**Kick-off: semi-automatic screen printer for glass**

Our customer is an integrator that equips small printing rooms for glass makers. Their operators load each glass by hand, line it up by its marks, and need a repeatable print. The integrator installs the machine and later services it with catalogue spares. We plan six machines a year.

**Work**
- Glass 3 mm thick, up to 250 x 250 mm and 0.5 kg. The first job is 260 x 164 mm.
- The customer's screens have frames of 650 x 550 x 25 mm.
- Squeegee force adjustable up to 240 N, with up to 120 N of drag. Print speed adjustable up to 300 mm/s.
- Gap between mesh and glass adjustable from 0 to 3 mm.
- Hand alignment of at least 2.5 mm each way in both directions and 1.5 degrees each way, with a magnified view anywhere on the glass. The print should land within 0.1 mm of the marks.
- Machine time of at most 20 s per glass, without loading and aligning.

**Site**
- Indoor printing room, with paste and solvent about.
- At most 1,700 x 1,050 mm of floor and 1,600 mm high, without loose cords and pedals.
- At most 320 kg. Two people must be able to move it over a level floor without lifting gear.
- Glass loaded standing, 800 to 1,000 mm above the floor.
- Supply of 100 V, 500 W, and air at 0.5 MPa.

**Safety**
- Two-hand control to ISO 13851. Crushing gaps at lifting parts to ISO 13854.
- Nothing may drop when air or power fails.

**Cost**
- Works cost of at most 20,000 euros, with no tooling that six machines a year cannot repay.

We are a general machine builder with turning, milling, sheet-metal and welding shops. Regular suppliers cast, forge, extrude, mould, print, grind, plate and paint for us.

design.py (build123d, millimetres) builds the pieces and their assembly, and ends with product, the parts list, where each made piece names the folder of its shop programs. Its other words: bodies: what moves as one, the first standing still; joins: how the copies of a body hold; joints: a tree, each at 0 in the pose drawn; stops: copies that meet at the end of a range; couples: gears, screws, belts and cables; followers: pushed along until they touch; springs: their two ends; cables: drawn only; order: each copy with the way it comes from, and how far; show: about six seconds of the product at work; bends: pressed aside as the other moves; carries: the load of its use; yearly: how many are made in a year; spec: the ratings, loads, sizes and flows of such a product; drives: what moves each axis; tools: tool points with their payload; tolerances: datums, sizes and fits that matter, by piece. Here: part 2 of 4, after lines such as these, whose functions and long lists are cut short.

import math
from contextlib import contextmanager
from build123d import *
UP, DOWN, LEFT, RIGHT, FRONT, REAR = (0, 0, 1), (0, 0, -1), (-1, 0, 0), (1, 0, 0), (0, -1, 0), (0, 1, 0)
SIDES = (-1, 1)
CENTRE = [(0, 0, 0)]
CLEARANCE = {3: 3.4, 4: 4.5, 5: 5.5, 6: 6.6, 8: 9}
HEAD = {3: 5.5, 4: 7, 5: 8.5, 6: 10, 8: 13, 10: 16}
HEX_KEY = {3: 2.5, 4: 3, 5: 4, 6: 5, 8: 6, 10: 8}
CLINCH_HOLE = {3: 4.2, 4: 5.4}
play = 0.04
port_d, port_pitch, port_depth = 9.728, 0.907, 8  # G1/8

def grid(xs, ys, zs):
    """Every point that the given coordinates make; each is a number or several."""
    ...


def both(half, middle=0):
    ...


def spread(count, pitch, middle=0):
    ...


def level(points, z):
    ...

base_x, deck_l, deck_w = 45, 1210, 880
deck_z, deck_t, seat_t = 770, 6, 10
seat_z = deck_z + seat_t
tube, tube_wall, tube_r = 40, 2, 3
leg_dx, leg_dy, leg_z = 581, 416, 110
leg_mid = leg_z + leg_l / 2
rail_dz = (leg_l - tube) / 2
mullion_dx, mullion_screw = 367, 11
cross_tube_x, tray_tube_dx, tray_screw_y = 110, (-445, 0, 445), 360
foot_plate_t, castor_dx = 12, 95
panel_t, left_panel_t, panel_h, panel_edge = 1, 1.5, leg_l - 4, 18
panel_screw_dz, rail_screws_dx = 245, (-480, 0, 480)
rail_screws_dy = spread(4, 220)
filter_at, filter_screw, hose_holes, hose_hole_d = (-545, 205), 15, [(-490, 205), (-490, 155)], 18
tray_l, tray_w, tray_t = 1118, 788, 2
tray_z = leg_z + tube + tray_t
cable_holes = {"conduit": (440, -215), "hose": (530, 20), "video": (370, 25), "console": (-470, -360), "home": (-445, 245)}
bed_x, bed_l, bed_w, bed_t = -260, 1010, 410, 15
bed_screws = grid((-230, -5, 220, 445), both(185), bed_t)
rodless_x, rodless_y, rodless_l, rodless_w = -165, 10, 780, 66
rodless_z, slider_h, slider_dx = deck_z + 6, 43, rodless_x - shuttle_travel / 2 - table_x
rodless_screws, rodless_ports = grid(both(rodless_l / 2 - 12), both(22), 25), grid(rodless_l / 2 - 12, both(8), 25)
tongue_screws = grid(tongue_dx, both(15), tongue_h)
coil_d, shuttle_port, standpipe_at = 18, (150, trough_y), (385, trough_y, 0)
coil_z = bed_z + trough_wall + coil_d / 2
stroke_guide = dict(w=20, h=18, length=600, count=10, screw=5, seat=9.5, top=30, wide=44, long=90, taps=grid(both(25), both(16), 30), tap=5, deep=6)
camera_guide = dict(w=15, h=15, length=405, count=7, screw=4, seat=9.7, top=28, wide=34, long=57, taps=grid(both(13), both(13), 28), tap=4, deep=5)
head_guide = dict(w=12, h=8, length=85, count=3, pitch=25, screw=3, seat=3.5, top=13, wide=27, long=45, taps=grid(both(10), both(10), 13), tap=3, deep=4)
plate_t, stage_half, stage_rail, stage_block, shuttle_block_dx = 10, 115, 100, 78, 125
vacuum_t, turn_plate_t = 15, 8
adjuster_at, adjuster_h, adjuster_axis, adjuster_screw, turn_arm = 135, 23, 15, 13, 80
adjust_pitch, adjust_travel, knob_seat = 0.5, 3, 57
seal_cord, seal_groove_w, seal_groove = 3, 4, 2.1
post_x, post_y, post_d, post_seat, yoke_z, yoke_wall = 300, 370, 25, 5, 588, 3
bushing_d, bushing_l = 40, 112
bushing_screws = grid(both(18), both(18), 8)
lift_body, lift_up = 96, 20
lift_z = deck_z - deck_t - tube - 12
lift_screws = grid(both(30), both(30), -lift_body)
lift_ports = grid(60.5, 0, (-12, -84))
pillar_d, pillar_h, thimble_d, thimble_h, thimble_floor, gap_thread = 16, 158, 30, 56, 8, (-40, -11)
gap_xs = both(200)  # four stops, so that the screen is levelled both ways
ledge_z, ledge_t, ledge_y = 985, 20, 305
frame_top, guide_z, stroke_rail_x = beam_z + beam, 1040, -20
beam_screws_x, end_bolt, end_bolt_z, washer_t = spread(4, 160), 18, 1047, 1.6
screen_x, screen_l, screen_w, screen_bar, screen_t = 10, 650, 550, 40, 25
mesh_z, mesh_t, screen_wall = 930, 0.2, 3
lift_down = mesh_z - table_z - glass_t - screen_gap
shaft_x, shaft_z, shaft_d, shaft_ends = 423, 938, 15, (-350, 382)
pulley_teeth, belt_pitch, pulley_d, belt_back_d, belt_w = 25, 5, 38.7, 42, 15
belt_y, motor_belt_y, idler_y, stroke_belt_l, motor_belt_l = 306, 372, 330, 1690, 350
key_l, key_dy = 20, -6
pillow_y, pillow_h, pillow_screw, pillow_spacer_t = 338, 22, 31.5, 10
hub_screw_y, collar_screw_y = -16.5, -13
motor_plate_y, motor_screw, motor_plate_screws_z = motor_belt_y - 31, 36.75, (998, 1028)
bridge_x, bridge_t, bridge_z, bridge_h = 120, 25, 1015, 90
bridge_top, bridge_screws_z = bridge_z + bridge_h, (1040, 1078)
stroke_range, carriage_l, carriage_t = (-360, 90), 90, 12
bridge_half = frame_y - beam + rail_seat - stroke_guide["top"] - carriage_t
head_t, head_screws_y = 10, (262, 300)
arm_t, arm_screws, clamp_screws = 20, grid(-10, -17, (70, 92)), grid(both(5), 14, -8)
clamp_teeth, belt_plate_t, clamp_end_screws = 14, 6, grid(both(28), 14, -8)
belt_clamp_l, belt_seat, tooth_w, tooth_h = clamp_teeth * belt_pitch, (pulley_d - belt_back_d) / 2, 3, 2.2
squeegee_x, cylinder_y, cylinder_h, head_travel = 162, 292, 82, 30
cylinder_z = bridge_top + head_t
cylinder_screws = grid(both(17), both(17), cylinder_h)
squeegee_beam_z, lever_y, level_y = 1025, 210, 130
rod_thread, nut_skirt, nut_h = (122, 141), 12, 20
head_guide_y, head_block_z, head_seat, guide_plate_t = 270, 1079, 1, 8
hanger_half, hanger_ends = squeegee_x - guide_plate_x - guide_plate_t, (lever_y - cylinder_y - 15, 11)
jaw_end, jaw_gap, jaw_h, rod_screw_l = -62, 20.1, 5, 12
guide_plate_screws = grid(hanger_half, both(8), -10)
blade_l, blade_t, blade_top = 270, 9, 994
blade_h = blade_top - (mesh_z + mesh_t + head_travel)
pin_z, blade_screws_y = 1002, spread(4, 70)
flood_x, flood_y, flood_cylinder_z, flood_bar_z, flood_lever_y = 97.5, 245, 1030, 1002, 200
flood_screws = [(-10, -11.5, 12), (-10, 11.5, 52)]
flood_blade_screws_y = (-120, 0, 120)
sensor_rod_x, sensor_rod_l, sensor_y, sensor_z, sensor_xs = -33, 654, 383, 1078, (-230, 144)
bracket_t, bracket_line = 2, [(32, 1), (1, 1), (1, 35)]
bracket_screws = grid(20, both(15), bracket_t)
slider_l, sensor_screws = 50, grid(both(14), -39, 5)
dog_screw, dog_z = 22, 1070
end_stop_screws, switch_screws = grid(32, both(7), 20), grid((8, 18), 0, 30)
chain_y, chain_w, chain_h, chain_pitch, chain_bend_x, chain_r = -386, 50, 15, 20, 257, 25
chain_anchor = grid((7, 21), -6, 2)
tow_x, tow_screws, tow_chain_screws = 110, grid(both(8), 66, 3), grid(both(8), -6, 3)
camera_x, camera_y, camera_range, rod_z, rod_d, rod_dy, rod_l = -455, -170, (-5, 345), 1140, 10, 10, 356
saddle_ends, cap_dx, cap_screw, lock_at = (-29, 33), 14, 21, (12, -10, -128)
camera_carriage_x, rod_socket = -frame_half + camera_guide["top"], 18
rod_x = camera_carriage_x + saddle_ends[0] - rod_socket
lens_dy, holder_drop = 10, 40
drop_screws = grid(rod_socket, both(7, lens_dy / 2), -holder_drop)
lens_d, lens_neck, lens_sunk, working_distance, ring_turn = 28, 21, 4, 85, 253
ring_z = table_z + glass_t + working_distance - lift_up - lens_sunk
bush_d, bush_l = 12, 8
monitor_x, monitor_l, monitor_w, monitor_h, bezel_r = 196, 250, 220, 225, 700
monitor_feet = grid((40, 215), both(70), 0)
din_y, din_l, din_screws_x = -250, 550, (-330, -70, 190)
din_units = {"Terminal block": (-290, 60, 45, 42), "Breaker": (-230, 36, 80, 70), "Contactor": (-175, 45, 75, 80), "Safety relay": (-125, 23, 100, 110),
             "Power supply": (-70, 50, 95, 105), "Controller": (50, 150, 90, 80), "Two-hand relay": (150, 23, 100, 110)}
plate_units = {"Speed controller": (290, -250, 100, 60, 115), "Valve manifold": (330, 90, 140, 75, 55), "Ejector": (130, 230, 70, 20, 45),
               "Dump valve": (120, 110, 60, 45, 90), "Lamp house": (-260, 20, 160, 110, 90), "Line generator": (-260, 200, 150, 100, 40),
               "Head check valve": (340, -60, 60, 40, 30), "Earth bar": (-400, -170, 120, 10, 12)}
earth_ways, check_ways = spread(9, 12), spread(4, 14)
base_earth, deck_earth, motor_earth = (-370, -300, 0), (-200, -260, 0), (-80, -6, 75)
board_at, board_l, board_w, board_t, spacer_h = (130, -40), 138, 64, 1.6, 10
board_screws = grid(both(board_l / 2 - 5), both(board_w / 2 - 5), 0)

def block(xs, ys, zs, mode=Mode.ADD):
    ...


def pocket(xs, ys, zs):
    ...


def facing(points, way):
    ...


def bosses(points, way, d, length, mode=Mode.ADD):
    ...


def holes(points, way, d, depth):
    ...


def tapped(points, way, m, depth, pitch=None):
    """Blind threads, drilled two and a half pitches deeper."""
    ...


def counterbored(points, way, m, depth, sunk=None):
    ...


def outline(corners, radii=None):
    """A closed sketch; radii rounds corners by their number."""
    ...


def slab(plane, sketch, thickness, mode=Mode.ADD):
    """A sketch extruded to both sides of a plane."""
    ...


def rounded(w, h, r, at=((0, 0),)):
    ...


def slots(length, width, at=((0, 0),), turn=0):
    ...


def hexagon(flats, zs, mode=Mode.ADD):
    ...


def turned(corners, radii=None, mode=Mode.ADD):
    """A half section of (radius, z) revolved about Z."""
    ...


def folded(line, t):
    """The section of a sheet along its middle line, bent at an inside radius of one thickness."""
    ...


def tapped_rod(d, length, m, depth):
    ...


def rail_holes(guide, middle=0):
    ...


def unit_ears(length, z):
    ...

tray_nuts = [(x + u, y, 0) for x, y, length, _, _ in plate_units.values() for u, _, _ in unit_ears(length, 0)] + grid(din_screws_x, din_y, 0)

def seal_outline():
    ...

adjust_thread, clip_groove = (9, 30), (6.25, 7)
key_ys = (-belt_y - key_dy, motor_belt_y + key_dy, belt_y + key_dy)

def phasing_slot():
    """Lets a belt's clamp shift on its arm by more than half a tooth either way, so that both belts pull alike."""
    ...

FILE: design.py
def make_belt_plate():
    with BuildPart() as plate:
        block(both(belt_clamp_l / 2), (-10, 24), (0, belt_plate_t))
        slab(Plane.XY, phasing_slot(), 2 * belt_plate_t, Mode.SUBTRACT)
        holes(level(clamp_end_screws, 0), UP, 4, belt_plate_t)
    return plate.part


def make_belt_clamp():
    """Joins the belt's two ends, by seven teeth each."""
    with BuildPart() as clamp:
        block(both(belt_clamp_l / 2), (-10, 24), (-8, 0))
        pocket(both(belt_clamp_l / 2), (-10, 10), (belt_seat, 0))
        slab(Plane.XY.offset(belt_seat), slots(23, tooth_w, [(x, -2) for x in spread(clamp_teeth, belt_pitch)], 90), 2 * tooth_h, Mode.SUBTRACT)  # ISO 13050 H5M
        holes(clamp_end_screws, UP, CLEARANCE[4], 8)
        slab(Plane.XY, phasing_slot(), 16, Mode.SUBTRACT)
    return clamp.part


# Bridge and head

def make_bridge():
    with BuildPart() as bridge:
        block(both(bridge_t / 2), both(bridge_half), (0, bridge_h))
        for s in SIDES:
            tapped(grid(0, s * bridge_half, [z - bridge_z for z in bridge_screws_z]), (0, -s, 0), 6, 12)
            tapped(grid(0, [s * y for y in head_screws_y], bridge_h), DOWN, 6, 14)
            tapped([(-bridge_t / 2, s * (belt_y + y), shaft_z + belt_back_d / 2 + z - bridge_z) for _, y, z in arm_screws], RIGHT, 5, 12)
            tapped([(-bridge_t / 2, s * flood_y + y, flood_cylinder_z + z - bridge_z) for _, y, z in flood_screws], RIGHT, 4, 12)
            pocket(both(head_seat, bridge_t / 2), both(head_guide["w"] / 2 + 0.05, s * head_guide_y), (0, bridge_h))
            tapped(grid(bridge_t / 2 - head_seat, s * head_guide_y, rail_holes(head_guide, bridge_h / 2)), LEFT, 3, 8)
    return bridge.part


carriage_screws = [(x, -carriage_t, z) for x, z, _ in stroke_guide["taps"]]
bridge_screws = grid(0, 0, [z - guide_z for z in bridge_screws_z])
dog_screws = grid(both(dog_screw), -carriage_t, dog_z - guide_z)


def make_bridge_end():
    with BuildPart() as plate:
        block(both(carriage_l / 2), (-carriage_t, 0), (-30, bridge_top - guide_z))
        counterbored(carriage_screws, REAR, 5, carriage_t)
        counterbored(bridge_screws, FRONT, 6, carriage_t)
        holes(dog_screws, REAR, CLEARANCE[4], carriage_t)
    return plate.part


def head_screws(side):
    return grid(bridge_x - squeegee_x, [side * (y - cylinder_y) for y in head_screws_y], head_t)


def head_plate(side):
    with BuildPart() as plate:
        block((-67, 28), (-42 * side, 38 * side), (0, head_t))
        holes(CENTRE, UP, 14, head_t)
        holes(level(cylinder_screws, 0), UP, 5, head_t)
        counterbored(head_screws(side), DOWN, 6, head_t)
        holes([(tow_x - squeegee_x + x, -side * (chain_y + cylinder_y + y), 0) for x, y, _ in tow_screws], UP, 4, head_t)
    return plate.part


def make_front_head_plate():
    return head_plate(-1)


def make_rear_head_plate():
    return head_plate(1)


def make_depth_knob():
    with BuildPart() as knob:
        turned([(0, 0), (16, 0), (17, 1), (17, 17), (16, 18), (0, 18)])
        tapped(CENTRE, UP, 12, 11, pitch=1)
    return knob.part


def make_depth_nut():
    """Meets the cylinder's cap at the end of the stroke; the knob locks it. Its skirt keeps the rod's thread out of the seal."""
    with BuildPart() as nut:
        turned([(6.5, 0), (15, 0), (16, 1), (16, nut_h - 1), (15, nut_h), (6, nut_h), (6, nut_skirt), (6.5, nut_skirt)])
    return nut.part


head_block_screws = [(guide_plate_t, y, head_block_z - squeegee_beam_z + z) for y, z, _ in head_guide["taps"]]


def make_guide_plate():
    """Leads the blade's drag from the hanger into the guide on the bridge."""
    with BuildPart() as plate:
        block((0, guide_plate_t), both(15), (-20, head_block_z - squeegee_beam_z + 16))
        counterbored(head_block_screws, LEFT, 3, guide_plate_t)
        holes([(0, y, z) for _, y, z in guide_plate_screws], RIGHT, 5, guide_plate_t)
    return plate.part


def make_squeegee_hanger():
    """Its jaws key the squeegee beam; the piston rod floats in it on a shoulder screw."""
    inner, outer = hanger_ends
    half = [(14, inner), (14, jaw_end), (hanger_half, jaw_end + 10), (hanger_half, outer)]
    with BuildPart() as hanger:
        slab(Plane.XY.offset((jaw_h - 20) / 2), outline(half + [(-x, y) for x, y in reversed(half)], {2: 10, 5: 10}), jaw_h + 20)
        pocket(both(14), (jaw_end, outer), (0, jaw_h))
        pocket(both(jaw_gap / 2), hanger_ends, (0, jaw_h))
        counterbored([(0, 0, -20)], UP, 8, 20, 20.1 - rod_screw_l)
        holes([(0, lever_y - cylinder_y, 0)], DOWN, 6, 20)
        holes([(x, head_guide_y - cylinder_y + y, z) for x, y, z in guide_plate_screws], LEFT, CLEARANCE[5], 2 * hanger_half)
    return hanger.part


fork_screws = grid(0, both(9), 20)


def make_squeegee_beam():
    with BuildPart() as bar:
        block(both(10), both(lever_y + 15), (0, 20))
        holes(grid(0, both(lever_y), 0), UP, 7, 20)
        holes(grid(0, both(level_y), 0), UP, 6, 20)
        holes(fork_screws, DOWN, CLEARANCE[5], 20)
    return bar.part


def make_pivot_fork():
    with BuildPart() as fork:
        block(both(20), both(15), (-31, 0))
        pocket(both(13.1), both(15), (-31, -11))
        holes([(-20, 0, pin_z - squeegee_beam_z)], RIGHT, 8, 40)
        holes(level(fork_screws, 0), DOWN, 5, 11)
    return fork.part


def make_squeegee_holder():
    with BuildPart() as holder:
        block(both(13), both(blade_l / 2 + 5), (-16, 17))
        pocket((-blade_t / 2, blade_t / 2 + 2), both(blade_l), (-16, 0))
        holes([(-13, 0, pin_z - blade_top)], RIGHT, 8.1, 26)
        holes(grid(13, blade_screws_y, -8), LEFT, 5, 7)
    return holder.part


def make_squeegee():
    """A sword section of polyurethane, 70 Shore A, whose flanks meet the mesh at 60 degrees."""
    half, land = blade_t / 2, 0.2
    shoulder = -blade_h + (half - land) * math.tan(math.radians(60))
    with BuildPart() as blade:
        slab(Plane.XZ, outline([(-half, 0), (-half, shoulder), (-land, -blade_h), (land, -blade_h), (half, shoulder), (half, 0)]), blade_l)
    return blade.part


def make_pressure_strip():
    with BuildPart() as strip:
        block(both(8), both(blade_l / 2), (0, 2))
    return strip.part


def make_flood_bar():
    with BuildPart() as bar:
        block(both(8), both(flood_y + 12), (0, 20))
        counterbored(grid(0, both(flood_y), 0), UP, 4, 20)
        holes(grid(0, both(flood_lever_y), 0), UP, 7, 20)
    return bar.part


def make_flood_carrier():
    with BuildPart() as bar:
        block(both(8), both(flood_lever_y + 15), (-16, 0))
        holes(grid(0, both(flood_lever_y), 0), DOWN, 6, 16)
        holes(grid(-8, flood_blade_screws_y, -8), RIGHT, 4, 16)
    return bar.part


def make_flood_spreader():
    """The flood blade: its blunt, polished edge spreads the paste, and its slots set it 0.2 over the mesh."""
    drop = flood_bar_z - 8 - (mesh_z + mesh_t + head_travel) - 0.2
    with BuildPart() as blade:
        slab(Plane.XY.offset(0.75), rounded(drop + 8, blade_l + 20, 3, [((8 - drop) / 2, 0)]), 1.5)
        slab(Plane.XY, slots(8.5, CLEARANCE[4], [(0, y) for y in flood_blade_screws_y]), 3, Mode.SUBTRACT)
    return blade.part


def make_tow_plate():
    with BuildPart() as plate:
        slab(Plane.XY.offset(1.5), rounded(36, 100, 2, [(0, 24)]), 3)
        holes(tow_screws + tow_chain_screws, DOWN, CLEARANCE[4], 3)
    return plate.part


# Stroke sensors

def make_sensor_rod():
    return tapped_rod(8, sensor_rod_l, 4, 10)


def make_rod_bracket():
    with BuildPart() as bracket:
        slab(Plane.XZ, folded(bracket_line, bracket_t), 50)
        holes(bracket_screws, DOWN, 5.5, bracket_t)
        holes([(0, 0, sensor_z - frame_top)], RIGHT, CLEARANCE[4], bracket_t)
    return bracket.part


def make_sensor_slider():
    with BuildPart() as slider:
        block(both(slider_l / 2), (-19, 11), (frame_top - sensor_z + 0.3, 15))
        holes([(-slider_l / 2, 0, 0)], RIGHT, 8.1, slider_l)
        holes(CENTRE, UP, 6, 15)
        tapped([(x, -19, z) for x, _, z in sensor_screws], REAR, 3, 7)
    return slider.part


def make_sensor_dog():
    with BuildPart() as dog:
        block(both(28), (0, 25), both(5))
        tapped(grid(both(dog_screw), 0, 0), REAR, 4, 10)
    return dog.part


def make_end_stop():
    with BuildPart() as stop:
        block((0, 40), both(15), (0, 20))
        counterbored(end_stop_screws, DOWN, 5, 20)
        tapped(level(switch_screws, 20), DOWN, 3, 7)
    return stop.part


# Camera arm

camera_block_screws = [(12, y, guide_z - rod_z + z) for y, z, _ in camera_guide["taps"]]


def make_camera_saddle():
    with BuildPart() as saddle:
        block(saddle_ends, both(30), (-12, 10))
        block((0, 12), both(30), (lock_at[2] - 9, 0))
        pocket(both(11, cap_dx), both(30), (3, 10))
        holes(grid(saddle_ends[0], both(rod_dy), 0), RIGHT, bush_d, saddle_ends[1] - saddle_ends[0])
        tapped(grid(cap_dx + 3, both(cap_screw), 3), DOWN, 4, 9)
        counterbored(camera_block_screws, LEFT, 4, 12)
        holes([lock_at], LEFT, 6, 12)
    return saddle.part


def make_pinch_cap():
    with BuildPart() as cap:
        block(both(10), both(28), (0, 6))
        holes(grid(3, both(cap_screw), 0), UP, CLEARANCE[4], 6)
    return cap.part


def make_camera_rod():
    return tapped_rod(rod_d, rod_l, 5, 10)


def make_tail_block():
    with BuildPart() as tail:
        block((0, 8), both(18), both(8))
        holes(grid(0, both(rod_dy), 0), RIGHT, CLEARANCE[5], 8)
    return tail.part


def make_nose_block():
    """Joins the rods, which pass over the bridge, to the camera holder below them."""
    with BuildPart() as nose:
        block((0, rod_socket), both(20), (-holder_drop - 12, 12))
        holes(grid(0, both(rod_dy), 0), RIGHT, rod_d + 0.05, rod_socket)
        holes(grid(rod_socket / 2, both(rod_dy), 0), UP, 4, 12)
        counterbored(drop_screws, LEFT, 5, rod_socket)
    return nose.part


def make_camera_holder():
    back = rod_x - camera_x
    with BuildPart() as holder:
        block((-31, back), both(20), both(12))
        holes([(0, 0, -12)], UP, lens_d, 24)
        pocket((-31, 0), both(1), both(12))
        tapped([(back, y - lens_dy, 0) for _, y, _ in drop_screws], LEFT, 5, 11)
        holes([(-22, 0, 0)], REAR, CLEARANCE[6], 20)
        holes([(-22, 0, 0)], FRONT, 6, 20)
    return holder.part


# Standard parts

def make_cap_screw(m, length):
    with BuildPart() as screw:
        bosses(CENTRE, DOWN, m, length)
        bosses(CENTRE, UP, HEAD[m], m)
        hexagon(HEX_KEY[m], (0.45 * m, m), Mode.SUBTRACT)
    return screw.part


def make_button_screw(m, length):
    with BuildPart() as screw:
        turned([(0, -length), (m / 2, -length), (m / 2, 0), (0.95 * m, 0), (0.95 * m, 0.1 * m), (0.75 * m, 0.35 * m), (0.4 * m, 0.55 * m), (0, 0.55 * m)])
        hexagon(0.6 * m, (0.2 * m, 0.55 * m), Mode.SUBTRACT)
    return screw.part


def make_set_screw(m, length):
    with BuildPart() as screw:
        turned([(0, -length), (m / 2 - 0.6, -length), (m / 2, 0.6 - length), (m / 2, 0), (0, 0)])
        hexagon(m / 2, (-2, 0), Mode.SUBTRACT)
    return screw.part


def make_frame_bolt():
    with BuildPart() as bolt:
        bosses(CENTRE, DOWN, 8, 30)
        hexagon(13, (0, 5.3))
    return bolt.part


def make_nut(m, flats, height):
    with BuildPart() as nut:
        hexagon(flats, (0, height))
        holes(CENTRE, UP, m, height)
    return nut.part


def make_ring(bore, d, height):
    with BuildPart() as ring:
        bosses(CENTRE, UP, d, height)
        holes(CENTRE, UP, bore, height)
    return ring.part


def make_pin(d, length, way=UP):
    with BuildPart() as pin:
        bosses(CENTRE, way, d, length)
    return pin.part


def make_clinch_nut(m, d, height):
    with BuildPart() as nut:
        bosses(CENTRE, UP, d, height)
        bosses(CENTRE, DOWN, CLINCH_HOLE[m], 0.9)
        holes([(0, 0, height)], DOWN, m, height + 1)
    return nut.part


def make_shoulder_screw(length):
    with BuildPart() as screw:
        turned([(0, -length - 11), (3, -length - 11), (3, -length), (3.98, -length), (3.98, 0), (6.5, 0), (6.5, 5.5), (0, 5.5)])
        hexagon(4, (2.5, 5.5), Mode.SUBTRACT)
    return screw.part


def make_trough_screw():
    with BuildPart() as screw:
        turned([(0, -10), (1.5, -10), (1.5, -1.86), (3.36, 0), (0, 0)])
        hexagon(2, (-1.1, 0), Mode.SUBTRACT)
    return screw.part


def make_wing_screw():
    wing = [(2, 1), (5, 1), (10, 6), (8, 11), (2, 4)]
    with BuildPart() as screw:
        turned([(0, -16), (2, -16), (2, 0), (4, 0), (3, 5), (0, 5)])
        slab(Plane.YZ, outline(wing + [(-y, z) for y, z in reversed(wing)], dict.fromkeys((2, 3, 6, 7), 1.5)), 2)
    return screw.part


def make_dowel(d, length):
    with BuildPart() as pin:
        bosses(CENTRE, UP, d, length)
        chamfer(pin.edges().filter_by(GeomType.CIRCLE), d / 10)
    return pin.part


def make_table_seal():
    path = seal_outline().wire()
    with BuildPart() as seal:
        with BuildSketch(Plane(path @ 0, z_dir=path % 0)):
            Circle(seal_cord / 2)
        sweep(path=path)
    return seal.part


def make_key():
    with BuildPart() as key:
        slab(Plane.XY.offset(shaft_d / 2 - 0.5), slots(key_l, 5, turn=90), 5)
    return key.part


def make_thumb_screw(m, length, d, height):
    with BuildPart() as screw:
        turned([(0, -length), (m / 2, -length), (m / 2, 0), (m, 0), (m, height / 3), (d / 2, height / 3), (d / 2, height), (0, height)], {6: 1.5})
    return screw.part


def make_clamp_lever(stud):
    with BuildPart() as lever:
        turned([(0, -stud), (3, -stud), (3, 0), (6.5, 0), (6.5, 18), (0, 18)], {4: 2})
        bosses([(0, 0, 11)], RIGHT, 6, 34)
        with Locations((36, 0, 11)):
            Sphere(6)
    return lever.part


def make_camera_lever():
    with BuildPart() as lever:
        turned([(0, -32), (3, -32), (3, 0), (7, 0), (7, 18), (0, 18)], {4: 2})
        slab(Plane.XZ, outline([(0, 8), (24, 11), (44, 27), (38, 32), (18, 26), (0, 17)], {1: 20, 2: 3, 3: 4, 4: 20}), 9)
    return lever.part


def make_ball_knob():
    with BuildPart() as knob:
        Sphere(18)
        pocket(both(18), both(18), (-18, -16))
        holes([(0, 0, -16)], UP, 10, 15)
    return knob.part



def rail_section(guide, gap=0):
    w, h = guide["w"] / 2 + gap, guide["h"]
    waist = 0.35 * guide["w"] + gap
    half = [(w, 0), (w, 0.3 * h), (waist, 0.45 * h), (waist, 0.6 * h), (w, 0.75 * h), (w, h + gap)]
    return outline(half + [(-y, z) for y, z in reversed(half)])


def make_rail(guide):
    places = grid(guide.get("holes") or rail_holes(guide), 0, guide["h"])
    with BuildPart() as rail:
        slab(Plane.YZ, rail_section(guide), guide["length"])
        holes(places, DOWN, CLEARANCE[guide["screw"]], guide["h"])
        holes(places, DOWN, HEAD[guide["screw"]] + 0.5, guide["h"] - guide["seat"])
    return rail.part


def make_guide_block(guide):
    with BuildPart() as runner:
        block(both(guide["long"] / 2), both(guide["wide"] / 2), (0.25 * guide["h"], guide["top"]))
        slab(Plane.YZ, rail_section(guide, play), guide["long"], Mode.SUBTRACT)
        holes(guide["taps"], DOWN, guide["tap"], guide["deep"])
    return runner.part


def make_levelling_foot():
    with BuildPart() as foot:
        turned([(0, 0), (35, 0), (35, 8), (14, 20), (8, 20), (8, 130), (0, 130)])
        hexagon(24, (20, 30))
    return foot.part


def make_castor_fork():
    with BuildPart() as fork:
        bosses(CENTRE, UP, 12, 11)
        bosses(CENTRE, DOWN, 48, 14)
        slab(Plane.XZ, outline([(-18, -14), (14, -58), (30, -58), (24, -14)]), 34)
        pocket(both(40), both(14), (-60, -16))
        bosses([(22, -17, -50)], REAR, 8, 34)
    return fork.part


def make_castor_wheel():
    with BuildPart() as wheel:
        turned([(4, -13), (31.5, -13), (31.5, 13), (4, 13)], {1: 5, 2: 5})
    return wheel.part


def make_ball_bushing():
    """Its flange lies on the pad; its barrel hangs through the deck, and so leaves room for a hand under the ledge (ISO 13854)."""
    bore = post_d + play / 2
    with BuildPart() as bushing:
        turned([(bore / 2, 8 - bushing_l), (bushing_d / 2, 8 - bushing_l), (bushing_d / 2, 0), (31, 0), (31, 8), (bore / 2, 8)])
        holes(bushing_screws, DOWN, 5.5, 8)
    return bushing.part


def make_lift_cylinder():
    with BuildPart() as barrel:
        slab(Plane.XY.offset(-lift_body / 2), rounded(77, 77, 8), lift_body)
        holes([(0, 0, -12)], DOWN, 63, 66)
        holes([(0, 0, -12)], DOWN, 20, lift_body)
        holes(lift_screws, UP, 9, lift_body)
        bosses(lift_ports, LEFT, 16, 22)  # pilot check valves
        holes(lift_ports, LEFT, port_d, port_depth)
    return barrel.part


def make_lift_piston():
    top, end = -12 - lift_up, yoke_z - lift_z
    with BuildPart() as rod:
        turned([(0, top), (31.45, top), (31.45, top - 16), (9.95, top - 16), (9.95, end), (0, end)])
        holes([(0, 0, end)], UP, 10, 15)
    return rod.part


def make_shuttle_cylinder():
    with BuildPart() as barrel:
        block(both(rodless_l / 2), both(rodless_w / 2), (0, 25))
        block(both(rodless_l / 2 - 24), both(rodless_w / 2 - 8), (25, 29))
        block(both(rodless_l / 2 - 24), both(rodless_w / 2 - 6), (29, 32))
        holes(rodless_screws, DOWN, 6.2, 25)
        holes(rodless_ports, DOWN, port_d, port_depth)
    return barrel.part


def make_shuttle_slider():
    with BuildPart() as slider:
        block(both(50), both(rodless_w / 2), (26, slider_h))
        pocket(both(50), both(rodless_w / 2 - 7.9), (26, 29))
        pocket(both(50), both(rodless_w / 2 - 5.9), (28.9, 32.1))
        holes(level(tongue_screws, slider_h), DOWN, 5, 9)
    return slider.part


def make_throttle_valve():
    with BuildPart() as valve:
        turned([(0, -7), (port_d / 2, -7), (port_d / 2, 4), (6.5, 4), (6.5, 22), (2, 22), (2, 26), (4.5, 26), (4.5, 32), (0, 32)])
        hexagon(12, (0, 4))
        bosses([(0, 0, 13)], RIGHT, 11, 22)
    return valve.part


def make_vacuum_elbow():
    with BuildPart() as elbow:
        bosses(CENTRE, UP, 5, 4)
        bosses(CENTRE, DOWN, 10, 15)
        bosses([(0, 0, -9)], RIGHT, 9, 18)
        holes([(0, 0, 5)], DOWN, 2.5, 15)
        holes([(0, 0, -9)], RIGHT, 4, 18)
    return elbow.part


def make_standpipe():
    top = coil_z - deck_z
    with BuildPart() as pipe:
        bosses([(0, 0, -20)], UP, 10, top + 26)
        hexagon(14, (0, 6))
        bosses([(0, 0, top)], LEFT, 9, 18)
        holes([(0, 0, -20)], UP, 4, top + 21)
        holes([(0, 0, top)], LEFT, 3, 18)
    return pipe.part


def make_squeegee_cylinder():
    with BuildPart() as barrel:
        slab(Plane.XY.offset(cylinder_h / 2), rounded(45, 45, 3), cylinder_h)
        holes([(0, 0, 16)], UP, 25, 50)
        holes(CENTRE, UP, 12.1, cylinder_h)
        holes(cylinder_screws, DOWN, 5.5, cylinder_h)
        bosses(grid(0, 22.5, (14, 72)), REAR, 9, 44)  # speed controllers
        bosses(grid(-14, 46, (14, 72)), RIGHT, 15, 24)
    return barrel.part


def make_squeegee_piston():
    end = squeegee_beam_z - cylinder_z
    with BuildPart() as rod:
        turned([(0, end), (6, end), (6, 56), (12.45, 56), (12.45, 66), (6, 66), (6, rod_thread[1]), (0, rod_thread[1])])
        holes([(0, 0, end)], UP, 6, 14)
    return rod.part


def make_flood_cylinder():
    with BuildPart() as barrel:
        block(both(10), both(16), (0, 64))
        holes([(0, 0, 16)], UP, 16, head_travel + 8)
        holes(CENTRE, UP, 8.1, 16)
        holes(flood_screws, RIGHT, 4.5, 20)
        bosses(grid(both(5), 0, 64), UP, 8, 10)  # speed controllers
        bosses(grid(both(5), 0, 69), FRONT, 6, 12)
    return barrel.part


def make_flood_piston():
    end, piston = flood_bar_z + 20 - flood_cylinder_z, 16 + head_travel
    with BuildPart() as rod:
        turned([(0, end), (4, end), (4, piston), (7.95, piston), (7.95, piston + 8), (0, piston + 8)])
        holes([(0, 0, end)], UP, 4, 12)
    return rod.part


motor_screws = grid(both(motor_screw), 0, both(motor_screw))


def make_gear_motor():
    with BuildPart() as motor:
        slab(Plane.XZ.offset(37), rounded(90, 90, 6), 74)
        bosses(CENTRE, FRONT, 88, 205)
        bosses(CENTRE, REAR, 34, 5)
        holes([(0, 5, 0)], FRONT, shaft_d + play, 30)
        holes([(0, -15, 0)], FRONT, 24.1, 10)
        holes(motor_screws, FRONT, 6, 16)
    return motor.part


def make_motor_shaft():
    with BuildPart() as shaft:
        bosses([(0, -20, 0)], REAR, shaft_d, 66)
        bosses([(0, -15.05, 0)], FRONT, 24, 9.9)
        slab(Plane.XY.offset(shaft_d / 2), slots(key_l, 5, [(0, key_ys[1] - motor_plate_y + 6)], 90), 6, Mode.SUBTRACT)
    return shaft.part


def flanged_wheel():
    bosses([(0, -10.5, 0)], REAR, pulley_d, 21)
    bosses(grid(0, (-10.5, 8.5), 0), REAR, 45, 2)


def make_pulley():
    with BuildPart() as pulley:
        flanged_wheel()
        bosses([(0, -10.5, 0)], FRONT, 28, 12)
        holes([(0, 10.5, 0)], FRONT, shaft_d, 33)
        pocket(both(2.5), (-22.5, 10.5), (0, shaft_d / 2 + 2.3))
        holes([(0, hub_screw_y, 0)], DOWN, 5, 14)
    return pulley.part


def make_idler():
    with BuildPart() as idler:
        flanged_wheel()
        holes([(0, 10.5, 0)], FRONT, 14 + play, 21)
        holes([(0, 6.05, 0)], FRONT, 22 + play, 12.1)
    return idler.part


def make_idler_stud():
    with BuildPart() as stud:
        bosses([(0, -10.5, 0)], REAR, 14, idler_y - 10 - belt_y + 10.5)
        bosses([(0, -6, 0)], REAR, 22, 12)
        holes([(0, idler_y - 10 - belt_y, 0)], FRONT, 6, 14)
    return stud.part


def make_belt(centres):
    with BuildPart() as belt:  # belts and pulleys are drawn without their teeth, and a belt's ends as joined
        slab(Plane.XZ, slots(centres + belt_back_d, belt_back_d), belt_w)
        slab(Plane.XZ, slots(centres + pulley_d, pulley_d), belt_w, Mode.SUBTRACT)
    return belt.part


def make_pillow_block():
    with BuildPart() as housing:
        block(both(40), both(8), (pillow_h - 6, pillow_h))
        block(both(20), both(8), (0, pillow_h))
        bosses([(0, -8, 0)], REAR, 42, 16)
        holes([(0, -8, 0)], REAR, 22.2, 16)
        holes([(0, -4.55, 0)], REAR, 27 + play, 9.1)
        holes(grid(both(pillow_screw), 0, pillow_h), DOWN, 7, 6)
    return housing.part


def make_pillow_ring():
    with BuildPart() as ring:
        bosses([(0, -9, 0)], REAR, 22, 18)
        bosses([(0, -4.5, 0)], REAR, 27, 9)
        bosses([(0, -9, 0)], FRONT, 26, 8)
        holes([(0, 9, 0)], FRONT, shaft_d, 26)
        holes([(0, collar_screw_y, 0)], DOWN, 4, 13)
    return ring.part


def chain_run(x0, x1, z):
    """Straight links: side cheeks, pivot bosses and a pair of cross bars each."""
    block((x0, x1), both(chain_w / 2 - 0.5), (z, z + chain_h))
    joints = range(x0 + 30, x1 - 10, chain_pitch)
    bosses(grid([x + 5 for x in joints], -chain_w / 2, z + chain_h / 2), REAR, 12, chain_w)
    pocket((x0, x1), both(chain_w / 2 - 5), (z + 2, z + chain_h - 2))
    slab(Plane.XY.offset(z), rounded(10, chain_w - 12, 1, [(x + 5, 0) for x in joints]), 2 * chain_h, Mode.SUBTRACT)


def make_chain_lower_run():
    with BuildPart() as run:
        chain_run(0, chain_bend_x + 18, 0)
        for xs in ((0, 32), (chain_bend_x, chain_bend_x + 18)):
            pocket(xs, both(chain_w / 2 - 5), (2, chain_h))
        holes(chain_anchor, DOWN, 4.5, 2)
    return run.part


def make_chain_upper_run():
    """With the bend; the links roll from one run to the other, but are drawn as they lie"""
    with BuildPart() as run:
        bosses([(chain_bend_x, 0.5 - chain_w / 2, chain_r)], REAR, 2 * chain_r, chain_w - 1)
        holes([(chain_bend_x, 5 - chain_w / 2, chain_r)], REAR, 2 * chain_r - 4, chain_w - 10)
        holes([(chain_bend_x, -chain_w / 2, chain_r)], REAR, 2 * (chain_r - chain_h), chain_w)
        pocket((0, chain_bend_x), both(chain_w), (0, 2 * chain_r))
        pocket((0, 300), both(chain_w), (0, chain_h + 0.3))
        chain_run(tow_x - 18, chain_bend_x, 2 * chain_r - chain_h)
        ends = [(tow_x + x, y, 2 * chain_r) for x, y, _ in tow_chain_screws]
        bosses(ends, DOWN, 9, 9)
        holes(ends, DOWN, 4, 9)
    return run.part


def make_cable_tie(bore):
    middle = [(-2, 0, 3.2 + bore / 2)]
    with BuildPart() as tie:
        block(both(10), both(10), (0, 3))
        bosses(middle, RIGHT, bore + 2.4, 4)
        holes(middle, RIGHT, bore, 4)
    return tie.part


def make_sensor_plug():
    with BuildPart() as plug:
        slab(Plane.YZ.offset(-9), rounded(12, 12, 2, [(6, 0)]), 18)
        slab(Plane.YZ.offset(9), rounded(10, 10, 2, [(6, 0)]), 18)
    return plug.part


def make_air_tee():
    with BuildPart() as tee:
        slab(Plane.XY.offset(10.5), rounded(22, 44, 5), 21)
        bosses([(0, 0, 12.5)], LEFT, 16, 22)
    return tee.part


def make_grommet(d, t):
    r = d / 2
    with BuildPart() as grommet:
        turned([(r - 3, 2), (r + 2, 2), (r + 2, 0), (r, 0), (r, -t), (r + 0.6, -t), (r - 1, -t - 3), (r - 3, -t - 3)])
    return grommet.part


def make_gland():
    with BuildPart() as gland:
        turned([(4, -8), (8, -8), (8, 0), (9.5, 0), (9.5, 20), (4, 20)], {4: 4})
        hexagon(20, (0, 5))
        holes(CENTRE, UP, 8, 5)
    return gland.part


def make_stroke_sensor():
    with BuildPart() as sensor:
        block(both(24), (-39, -19), (-1, 11))
        holes(sensor_screws, REAR, 3.4, 20)
    return sensor.part


def make_limit_sensor():
    with BuildPart() as sensor:
        block((0, 25), both(8), (20, 30))
        holes(switch_screws, DOWN, 3.4, 10)
    return sensor.part


def make_lens():
    """In focus with the lift on its top stop; its neck slides 9 either way in the holder."""
    with BuildPart() as lens:
        r, foot = lens_d / 2, ring_z - rod_z + holder_drop
        turned([(0, foot + lens_sunk), (r, foot + lens_sunk), (r, foot + 20), (28, foot + 20), (28, foot + 32), (19, foot + 40),
                (19, -lens_neck), (r, -lens_neck), (r, lens_neck), (12.7, lens_neck), (12.7, lens_neck + 4), (0, lens_neck + 4)])
    return lens.part


def make_camera():
    with BuildPart() as camera:
        slab(Plane.XY.offset(25), rounded(40, 36, 5), 50)
        bosses([(0, 0, 50)], UP, 16, 10)
        holes(CENTRE, UP, 25.4, 6)  # C mount, 1"-32
    return camera.part


def make_ring_light():
    with BuildPart() as ring:
        turned([(lens_d / 2, 0), (40, 0), (40, 20), (lens_d / 2, 20)], {2: 3})
        slab(Plane.XY.offset(10), outline([(30, -22), (52, -10), (88, -8), (88, 8), (52, 10), (30, 22)], {1: 20, 4: 20}), 14)
    return ring.part


def make_monitor():
    with BuildPart() as monitor:
        middle = [(0, 6 + monitor_h / 2)]
        slab(Plane.YZ.offset(4), rounded(monitor_w, monitor_h, 6, middle), 24)
        bosses([(bezel_r - 6, 0, 0)], UP, 2 * bezel_r, 2 * monitor_h, Mode.INTERSECT)
        fillet(monitor.faces().sort_by(Axis.X)[0].edges(), 3)
        slab(Plane.YZ.offset(monitor_l / 2 + 8), rounded(monitor_w - 2, monitor_h - 2, 6, middle), monitor_l - 16)
        slab(Plane.YZ.offset(monitor_l / 2 + 10), rounded(monitor_w - 8, monitor_h - 8, 4, middle), monitor_l - 26, Mode.SUBTRACT)
        slab(Plane.YZ, rounded(186, 146, 16, [(0, 140)]), 48, Mode.SUBTRACT)
        bosses(grid(0, (-75, -45, -15), 34), LEFT, 12, 8)
        bosses(monitor_feet, UP, 18, 12)
        holes(monitor_feet, UP, 4, 10)
    return monitor.part


def make_picture_tube():
    with BuildPart() as face:
        slab(Plane.YZ.offset(11.5), rounded(186, 146, 16), 23)
        with Locations((501, 0, 0)):
            Sphere(500, mode=Mode.INTERSECT)
    return face.part


def make_push_button():
    with BuildPart() as button:
        slab(Plane.XY.offset(4.5), rounded(18, 24, 1.5), 9)
        chamfer(button.faces().sort_by(Axis.Z)[-1].edges(), 1)
        bosses(CENTRE, DOWN, 16, 22)
    return button.part


def make_emergency_stop_button():
    with BuildPart() as button:
        turned([(0, -40), (11, -40), (11, 0), (14, 0), (14, 10), (9, 10), (9, 20), (20, 20), (20, 31), (0, 33)], {8: 6})
    return button.part


def key_lug():
    block(both(1.5), (10, 12.8), (0.1 - left_panel_t, 0))


def make_start_button():
    with BuildPart() as button:
        turned([(0, -40), (11, -40), (11, 0), (20, 0), (20, 22), (18, 22), (18, 8), (15, 8), (15, 18), (0, 19)])
        key_lug()
    return button.part


def make_main_switch():
    with BuildPart() as switch:
        slab(Plane.XY.offset(3), rounded(48, 48, 4), 6)
        slab(Plane.XY.offset(14), slots(40, 12), 28)
        bosses(CENTRE, DOWN, 22, 55)  # the contact block that clips on behind is left off
        key_lug()
    return switch.part


def make_dial():
    with BuildPart() as dial:
        turned([(0, -33), (11, -33), (11, 0), (15, 0), (15, 10), (11, 10), (10, 28), (0, 28)], {6: 2})
    return dial.part


def make_squeegee_regulator():
    with BuildPart() as unit:
        slab(Plane.XY.offset(-25), rounded(50, 50, 6), 50)
        turned([(0, 0), (19.5, 0), (19.5, 10), (18.5, 10), (18.5, 40), (0, 40)], {4: 2})
    return unit.part


def make_filter_regulator():
    with BuildPart() as unit:
        block(both(20), both(22), (0, 46))
        bosses([(0, 22, 25)], REAR, 30, 40)
        bosses([(0, -22, 25)], FRONT, 34, 75)
        bosses([(0, 0, 46)], UP, 38, 16)
        holes(grid(0, both(filter_screw), 0), UP, 4, 12)
    return unit.part


def make_foot_switch():
    with BuildPart() as pedal:
        slab(Plane.XZ, outline([(-48, 0), (48, 0), (48, 32), (25, 32), (-48, 18)], {2: 6, 3: 20, 4: 6}), 80)
    return pedal.part


def make_mains_plug():
    with BuildPart() as plug:
        slab(Plane.YZ.offset(-17), rounded(26, 20, 5, [(0, 10)]), 34)
        for y in both(6.35):
            block((-50, -34), both(0.75, y), both(3.2, 13))
        bosses([(-34, 0, 4)], LEFT, 4.7, 20)
    return plug.part


def make_screen_frame():
    def ring(outer, inner):
        return Rectangle(screen_l - 2 * outer, screen_w - 2 * outer) - Rectangle(screen_l - 2 * inner, screen_w - 2 * inner)

    bars, hollow = ring(0, screen_bar), ring(screen_wall, screen_bar - screen_wall)
    with BuildPart() as frame:
        slab(Plane.XY, bars, screen_t)
        slab(Plane.XY, hollow, screen_t - 2 * screen_wall, Mode.SUBTRACT)
        holes(grid(both(screen_l / 2 - 10), both(screen_w / 2 - 13), screen_t / 2), DOWN, 6, screen_wall)
    return frame.part


def make_mesh():
    with BuildPart() as mesh:
        block(both(screen_l / 2 - 2), both(screen_w / 2 - 2), (0, mesh_t))
    return mesh.part


def make_masking_tape():
    with BuildPart() as tape:
        block(both(screen_l / 2 - screen_bar - 3), both(16), (0, 0.1))
    return tape.part


def make_din_rail():
    half = [(13.5, 0), (13.5, 6.5), (17.5, 6.5), (17.5, 7.5), (12.5, 7.5), (12.5, 1)]
    with BuildPart() as rail:  # EN 60715 TH 35 x 7.5
        slab(Plane.YZ.offset(din_screws_x[1]), outline(half + [(-y, z) for y, z in reversed(half)]), din_l)
        holes(grid(din_screws_x, 0, 0), UP, 5.2, 1)
    return rail.part


def make_din_unit(name):
    _, length, width, height = din_units[name]
    with BuildPart() as unit:
        block(both(length / 2), both(width / 2), (4, 0.7 * height))
        block(both(length / 2), both(width / 2 - 12), (4, height))
        pocket(both(length), both(17.5), (6.5, 7.5))
        pocket(both(length), both(16.5), (0, 7.5))
    return unit.part


def make_plate_unit(name):
    _, _, length, width, height = plate_units[name]
    with BuildPart() as unit:
        slab(Plane.XY.offset(height / 2), rounded(length, width, 3), height)
        block(both(length / 2 + 15), both(7), (0, 3))
        holes(unit_ears(length, 0), UP, 4.8, 3)
        if name == "Valve manifold":
            for x in spread(5, length / 6):
                pocket(both(1.5, x), both(width), (20, height))
        if name == "Earth bar":
            bosses(grid(earth_ways, -width / 2, height - 4), FRONT, 7, 3)
    return unit.part


def make_earth_stud():
    with BuildPart() as stud:
        bosses([(0, 0, -6)], UP, 5, 20)
        bosses(CENTRE, UP, 11, 2)
        hexagon(8, (2, 10))
    return stud.part


# Where each copy sits, on which body, and the order in which the copies go in

places, bodies, joins, benches = {}, {"base": []}, [], [[]]


def put(piece, where, body, way=UP, travel=60, joined=None, **words):
    """Adds copies in one step; joined is (kind, copies that each is joined to). Without a way, they come with the step before."""
    names = []
    for place in where if isinstance(where, list) else [where]:
        places.setdefault(piece, []).append(place)
        names.append(f"{piece}-{len(places[piece])}")
    bodies.setdefault(body, []).extend(names)
    if joined:
        joins.extend([name, other, joined[0]] for name in names for other in joined[1:])
    if way is None:
        benches[-1][-1]["put"] += names
    elif words:
        benches[-1].append({"put": list(names), **words})
    else:
        benches[-1].append({"put": list(names), "from": [round(v, 6) for v in way], "travel": travel})
    return names


@contextmanager
def group(name, way=UP, travel=100, **words):
    """What is put inside is built on the bench, and goes in as one."""
    benches.append([])
    yield
    steps = benches.pop()
    benches[-1] += [{"group": name, "steps": steps}, {"put": ["@" + name], **(words or {"from": [round(v, 6) for v in way], "travel": travel})}]


def turn(place, way):
    return tuple((place * Pos(way)).position - place.position)


def back(way):
    return tuple(-v for v in way)


def fasten(piece, place, points, way, body, sunk=0, travel=45, **words):
    """Screws that enter a placed piece at its points, pointing the given way. Cap and set screws go in with medium thread lock."""
    seats = [Vector(p) + Vector(way) * sunk for p in points]
    return put(piece, [place * seat for seat in facing(seats, back(way))], body, turn(place, back(way)), travel, **words)


def screw(m, length, place, points, way, body, sunk=0):
    """Cap screws; sunk=True seats them in their counterbores."""
    sunk = m + 0.5 if sunk is True else sunk
    return fasten(f"Screw M{m}x{length}", place, points, way, body, sunk, length + sunk + 2)

def bolt_on(place, points, way, body):
    fasten("Frame washer", place, points, way, body)
    fasten("Frame bolt", place, points, way, body, -washer_t)


def set_nuts(tube_name, place, points, way=DOWN):
    """Rivet nuts in a tube's wall; they are drawn without the bulge that setting raises behind it"""
    put("Rivet nut", [place * seat for seat in facing(points, way)], "base", turn(place, back(way)), 15, joined=("crimp", tube_name))


def earth(sheet, place, thickness):
    """A stud clinched through a sheet from its far face, with the lug of its earth wire."""
    put("Sheet earth stud", place, "base", turn(place, DOWN), 15, joined=("press", sheet))
    put("Earth lug", place * Pos(0, 0, thickness), "base", turn(place, UP), 15)
    put("Earth nut", place * Pos(0, 0, thickness + 2), "base", turn(place, UP), 15)


def lay_rail(piece, guide, length, place, body):
    put(piece, place, body, turn(place, UP), 40)
    screw(guide["screw"], length, place, grid(rail_holes(guide), 0, guide["h"]), DOWN, body, guide["h"] - guide["seat"])


def thread_on(piece, guide, place, along, body):
    """A guide block that comes over the nearer end of its rail."""
    put(piece, place * Pos(along, 0, 0), body, turn(place, RIGHT if along > 0 else LEFT), (guide["length"] + guide["long"]) / 2 - abs(along) + 2)


def headings(points):
    """The way that a cable runs at each of its points."""
    steps = [Vector(b) - Vector(a) for a, b in zip(points, points[1:])]
    ways = [steps[0], *(a.normalized() * a.length ** 0.5 + b.normalized() * b.length ** 0.5 for a, b in zip(steps, steps[1:])), steps[-1]]
    for k, step in enumerate(steps):
        if sum(abs(v) > 1e-6 for v in step) == 1:  # a run along an axis stays straight
            ways[k] = ways[k + 1] = step
    return [way.normalized() for way in ways]


def tie(piece, run, k, body):
    put(piece, facing([run[k]], headings(run)[k])[0] * Pos(0, 0, -1.5), body, in_place="tied")


def half_turn(side):
    """Turns a piece of the rear or right side round for the front or left."""
    return Rot(0, 0, 0 if side > 0 else 180)


along_y = Rot(90, 0, 0)
cabinet = Pos(base_x, 0, leg_mid)
front_face, right_face, rear_face, left_face = (cabinet * Rot(0, 0, 90 * k) * Pos(0, -d - tube / 2, 0) * along_y for k, d in enumerate(2 * (leg_dy, leg_dx)))


def fit_base():
    deck = put("Deck", Pos(0, 0, deck_z), "base")
    corners = [(1, 1), (-1, 1), (-1, -1), (1, -1)]
    legs = dict(zip(corners, put("Leg", [cabinet * Pos(u * leg_dx, v * leg_dy, 0) * Rot(0, 0, 90 * k) for k, (u, v) in enumerate(corners)], "base", DOWN, joined=("weld", *deck))))
    rails = {}
    for high in (1, -1):
        stitched = deck if high > 0 else []
        for s in SIDES:
            rails[high, s] = put("Long tube", cabinet * Pos(0, s * leg_dy, high * rail_dz) * half_turn(s) * Rot(0, 90, 0), "base", (0, s, 0), joined=("weld", legs[1, s], legs[-1, s], *stitched))[0]
            put("Cross tube" if s > 0 else "End tube", cabinet * Pos(s * leg_dx, 0, high * rail_dz) * along_y, "base", (s, 0, 0), joined=("weld", legs[s, 1], legs[s, -1], *stitched))
    middle = put("Cross tube", [Pos(x, 0, leg_mid + rail_dz) * along_y for x in both(cross_tube_x)], "base", DOWN, joined=("weld", rails[1, 1], rails[1, -1], *deck))
    put("Cylinder plate", Pos(0, 0, lift_z), "base", DOWN, joined=("weld", *middle))
    bearers = put("Tray tube", [cabinet * Pos(x, 0, -rail_dz) * along_y for x in tray_tube_dx], "base", DOWN, joined=("weld", rails[-1, 1], rails[-1, -1]))
    mullion = put("Mullion", cabinet * Pos(mullion_dx, -leg_dy, 0), "base", FRONT, joined=("weld", rails[1, -1], rails[-1, -1]))
    soles = [Pos(base_x + u * leg_dx, v * leg_dy, leg_z) * half_turn(-u) for u, v in corners]
    for sole, (u, v) in zip(soles, corners):
        put("Foot plate", sole, "base", DOWN, joined=("weld", legs[u, v], rails[-1, v]))
    put("Bushing pad", [Pos(p) for p in grid(both(post_x), both(post_y), deck_z)], "base", joined=("weld", *deck))
    put("Bed pad", [Pos(bed_x + x, y, deck_z) * half_turn(y) for x, y, _ in bed_screws], "base", joined=("weld", *deck))
    put("Gap pad", [Pos(p) for p in grid(gap_xs, both(post_y), deck_z)], "base", joined=("weld", *deck))
    put("Cylinder pad", [Pos(rodless_x + x, rodless_y, deck_z) for x, _, _ in rodless_screws[::2]], "base", joined=("weld", *deck))
    for k, place in enumerate(places["End tube"], 1):
        set_nuts(f"End tube-{k}", place, grid(-tube / 2, 0, rail_screws_dy), RIGHT)
    for name, place in zip(legs.values(), places["Leg"]):
        set_nuts(name, place, grid(tube / 2, 0, both(panel_screw_dz)), LEFT)
        set_nuts(name, place, grid(0, tube / 2, both(panel_screw_dz)), FRONT)
    for name, place in zip(rails.values(), places["Long tube"]):
        set_nuts(name, place, grid(0, tube / 2, rail_screws_dx), FRONT)
    for name, place in zip(bearers, places["Tray tube"]):
        set_nuts(name, place, grid(0, tube / 2, both(tray_screw_y)), FRONT)
    set_nuts(*mullion, front_face, grid(both(mullion_screw, mullion_dx), both(panel_screw_dz), 0))
    for k, sole in enumerate(soles):
        with group(f"foot {k + 1}", DOWN):
            put("Levelling foot", sole * Pos(0, 0, -leg_z), "base")
            put("Foot nut", sole * Pos(0, 0, -foot_plate_t - 14.8), "base")
        put("Castor fork", sole * Pos(castor_dx, 0, -foot_plate_t), "base", DOWN)
        put("Castor wheel", sole * Pos(castor_dx + 22, 0, -foot_plate_t - 50) * along_y, "base", None)
    put("Grommet", [Pos(x, y, deck_z) for x, y in cable_holes.values()], "base", joined=("snap", *deck))
    fasten("Earth stud", Pos(0, 0, deck_z - deck_t), [deck_earth], UP, "base")
    put("Standpipe", Pos(0, 0, deck_z) * Pos(standpipe_at), "base")
    put("Lift cylinder", Pos(0, 0, lift_z), "base", DOWN)
    put("Lift piston", Pos(0, 0, lift_z), "upper frame", None)
    screw(8, 110, Pos(0, 0, lift_z), lift_screws, UP, "base")
    put("Throttle valve", [Pos(0, 0, lift_z) * Plane(p, x_dir=REAR, z_dir=RIGHT).location for p in lift_ports], "base", RIGHT, 12)
    for x, y, z in grid(gap_xs, both(post_y), seat_z):
        with group(f"gap stop at {x}, {y}"):
            put("Gap screw", Pos(x, y, ledge_z - lift_down - pillar_h), "base")
            put("Gap nut", Pos(x, y, z), "base", DOWN)


def fit_controls():
    tray = Pos(0, 0, tray_z)
    with group("control gear", path=[[0, 0, 15], [0, 900, 0]]):
        sheet = put("Control plate", tray, "base")
        under = tray * Pos(0, 0, -tray_t)
        put("Clinch nut M4", [under * seat for seat in facing(tray_nuts, DOWN)], "base", DOWN, 10, joined=("press", *sheet))
        put("Board spacer", [under * Pos(*board_at, 0) * Pos(p) for p in board_screws], "base", DOWN, 15, joined=("press", *sheet))
        earth(*sheet, under * Pos(base_earth), tray_t)
        rail = put("DIN rail", tray * Pos(0, din_y, 0), "base")
        fasten("Panel screw", tray, grid(din_screws_x, din_y, 1), DOWN, "base")
        for name, (x, length, _, _) in din_units.items():
            put(name, tray * Pos(x, din_y, 0), "base", RIGHT, 220 - x + length, joined=("clamp", *rail))
        for name, (x, y, length, _, _) in plate_units.items():
            put(name, tray * Pos(x, y, 0), "base")
            fasten("Panel screw", tray * Pos(x, y, 0), unit_ears(length, 3), DOWN, "base")
        board = tray * Pos(*board_at, 0)
        put("Valve board", board * Pos(0, 0, spacer_h), "base")
        screw(3, 8, board, level(board_screws, spacer_h + board_t), DOWN, "base")
    fasten("Panel screw", tray * Pos(base_x, 0, 0), grid(tray_tube_dx, both(tray_screw_y), 0), DOWN, "base")


def fit_adjuster(place, body, name, hung=False):
    """The screw with its knob on one side of a plate, and the spring on the other.
    Hung under the table, both press on the same edge, either side of the pivot, and so take up its play."""
    opposite = Pos(0, -2 * turn_arm, 0) * half_turn(-1) if hung else Pos()
    nut, seat = place * Pos(-adjuster_at, 0, 0), place * opposite * Pos(adjuster_at, 0, 0)
    put("Screw block", nut, body, turn(place, DOWN if hung else UP))
    put("Spring block", seat, body, turn(place, DOWN if hung else UP))
    for end in (nut, seat):
        screw(4, 12, end, grid(0, both(adjuster_screw), adjuster_h + turn_plate_t if hung else -plate_t), DOWN if hung else UP, body, True)
    tip = place * Pos(-stage_half, 0, adjuster_axis) * Rot(0, -90, 0)
    put("Adjusting screw", tip, name, turn(tip, UP))
    put("Screw clip", tip * Pos(0, 0, clip_groove[1] - 0.7), name, turn(place, FRONT), 20)
    put("Stage knob", tip * Pos(0, 0, knob_seat), name, turn(tip, UP))
    fasten("Set screw M4x8", tip, [(11.98, 0, knob_seat + 10)], LEFT, name, travel=12)
    put("Stage spring", place * opposite * Pos(stage_half, 0, adjuster_axis) * Rot(0, 90, 0), body, turn(seat, LEFT), 20)


def fit_thrust_pad(plate, place, body):
    put("Thrust pad", place * Pos(-stage_half, 0, plate_t / 2) * Rot(0, -90, 0), body, turn(place, LEFT), 20, joined=("glue", plate))
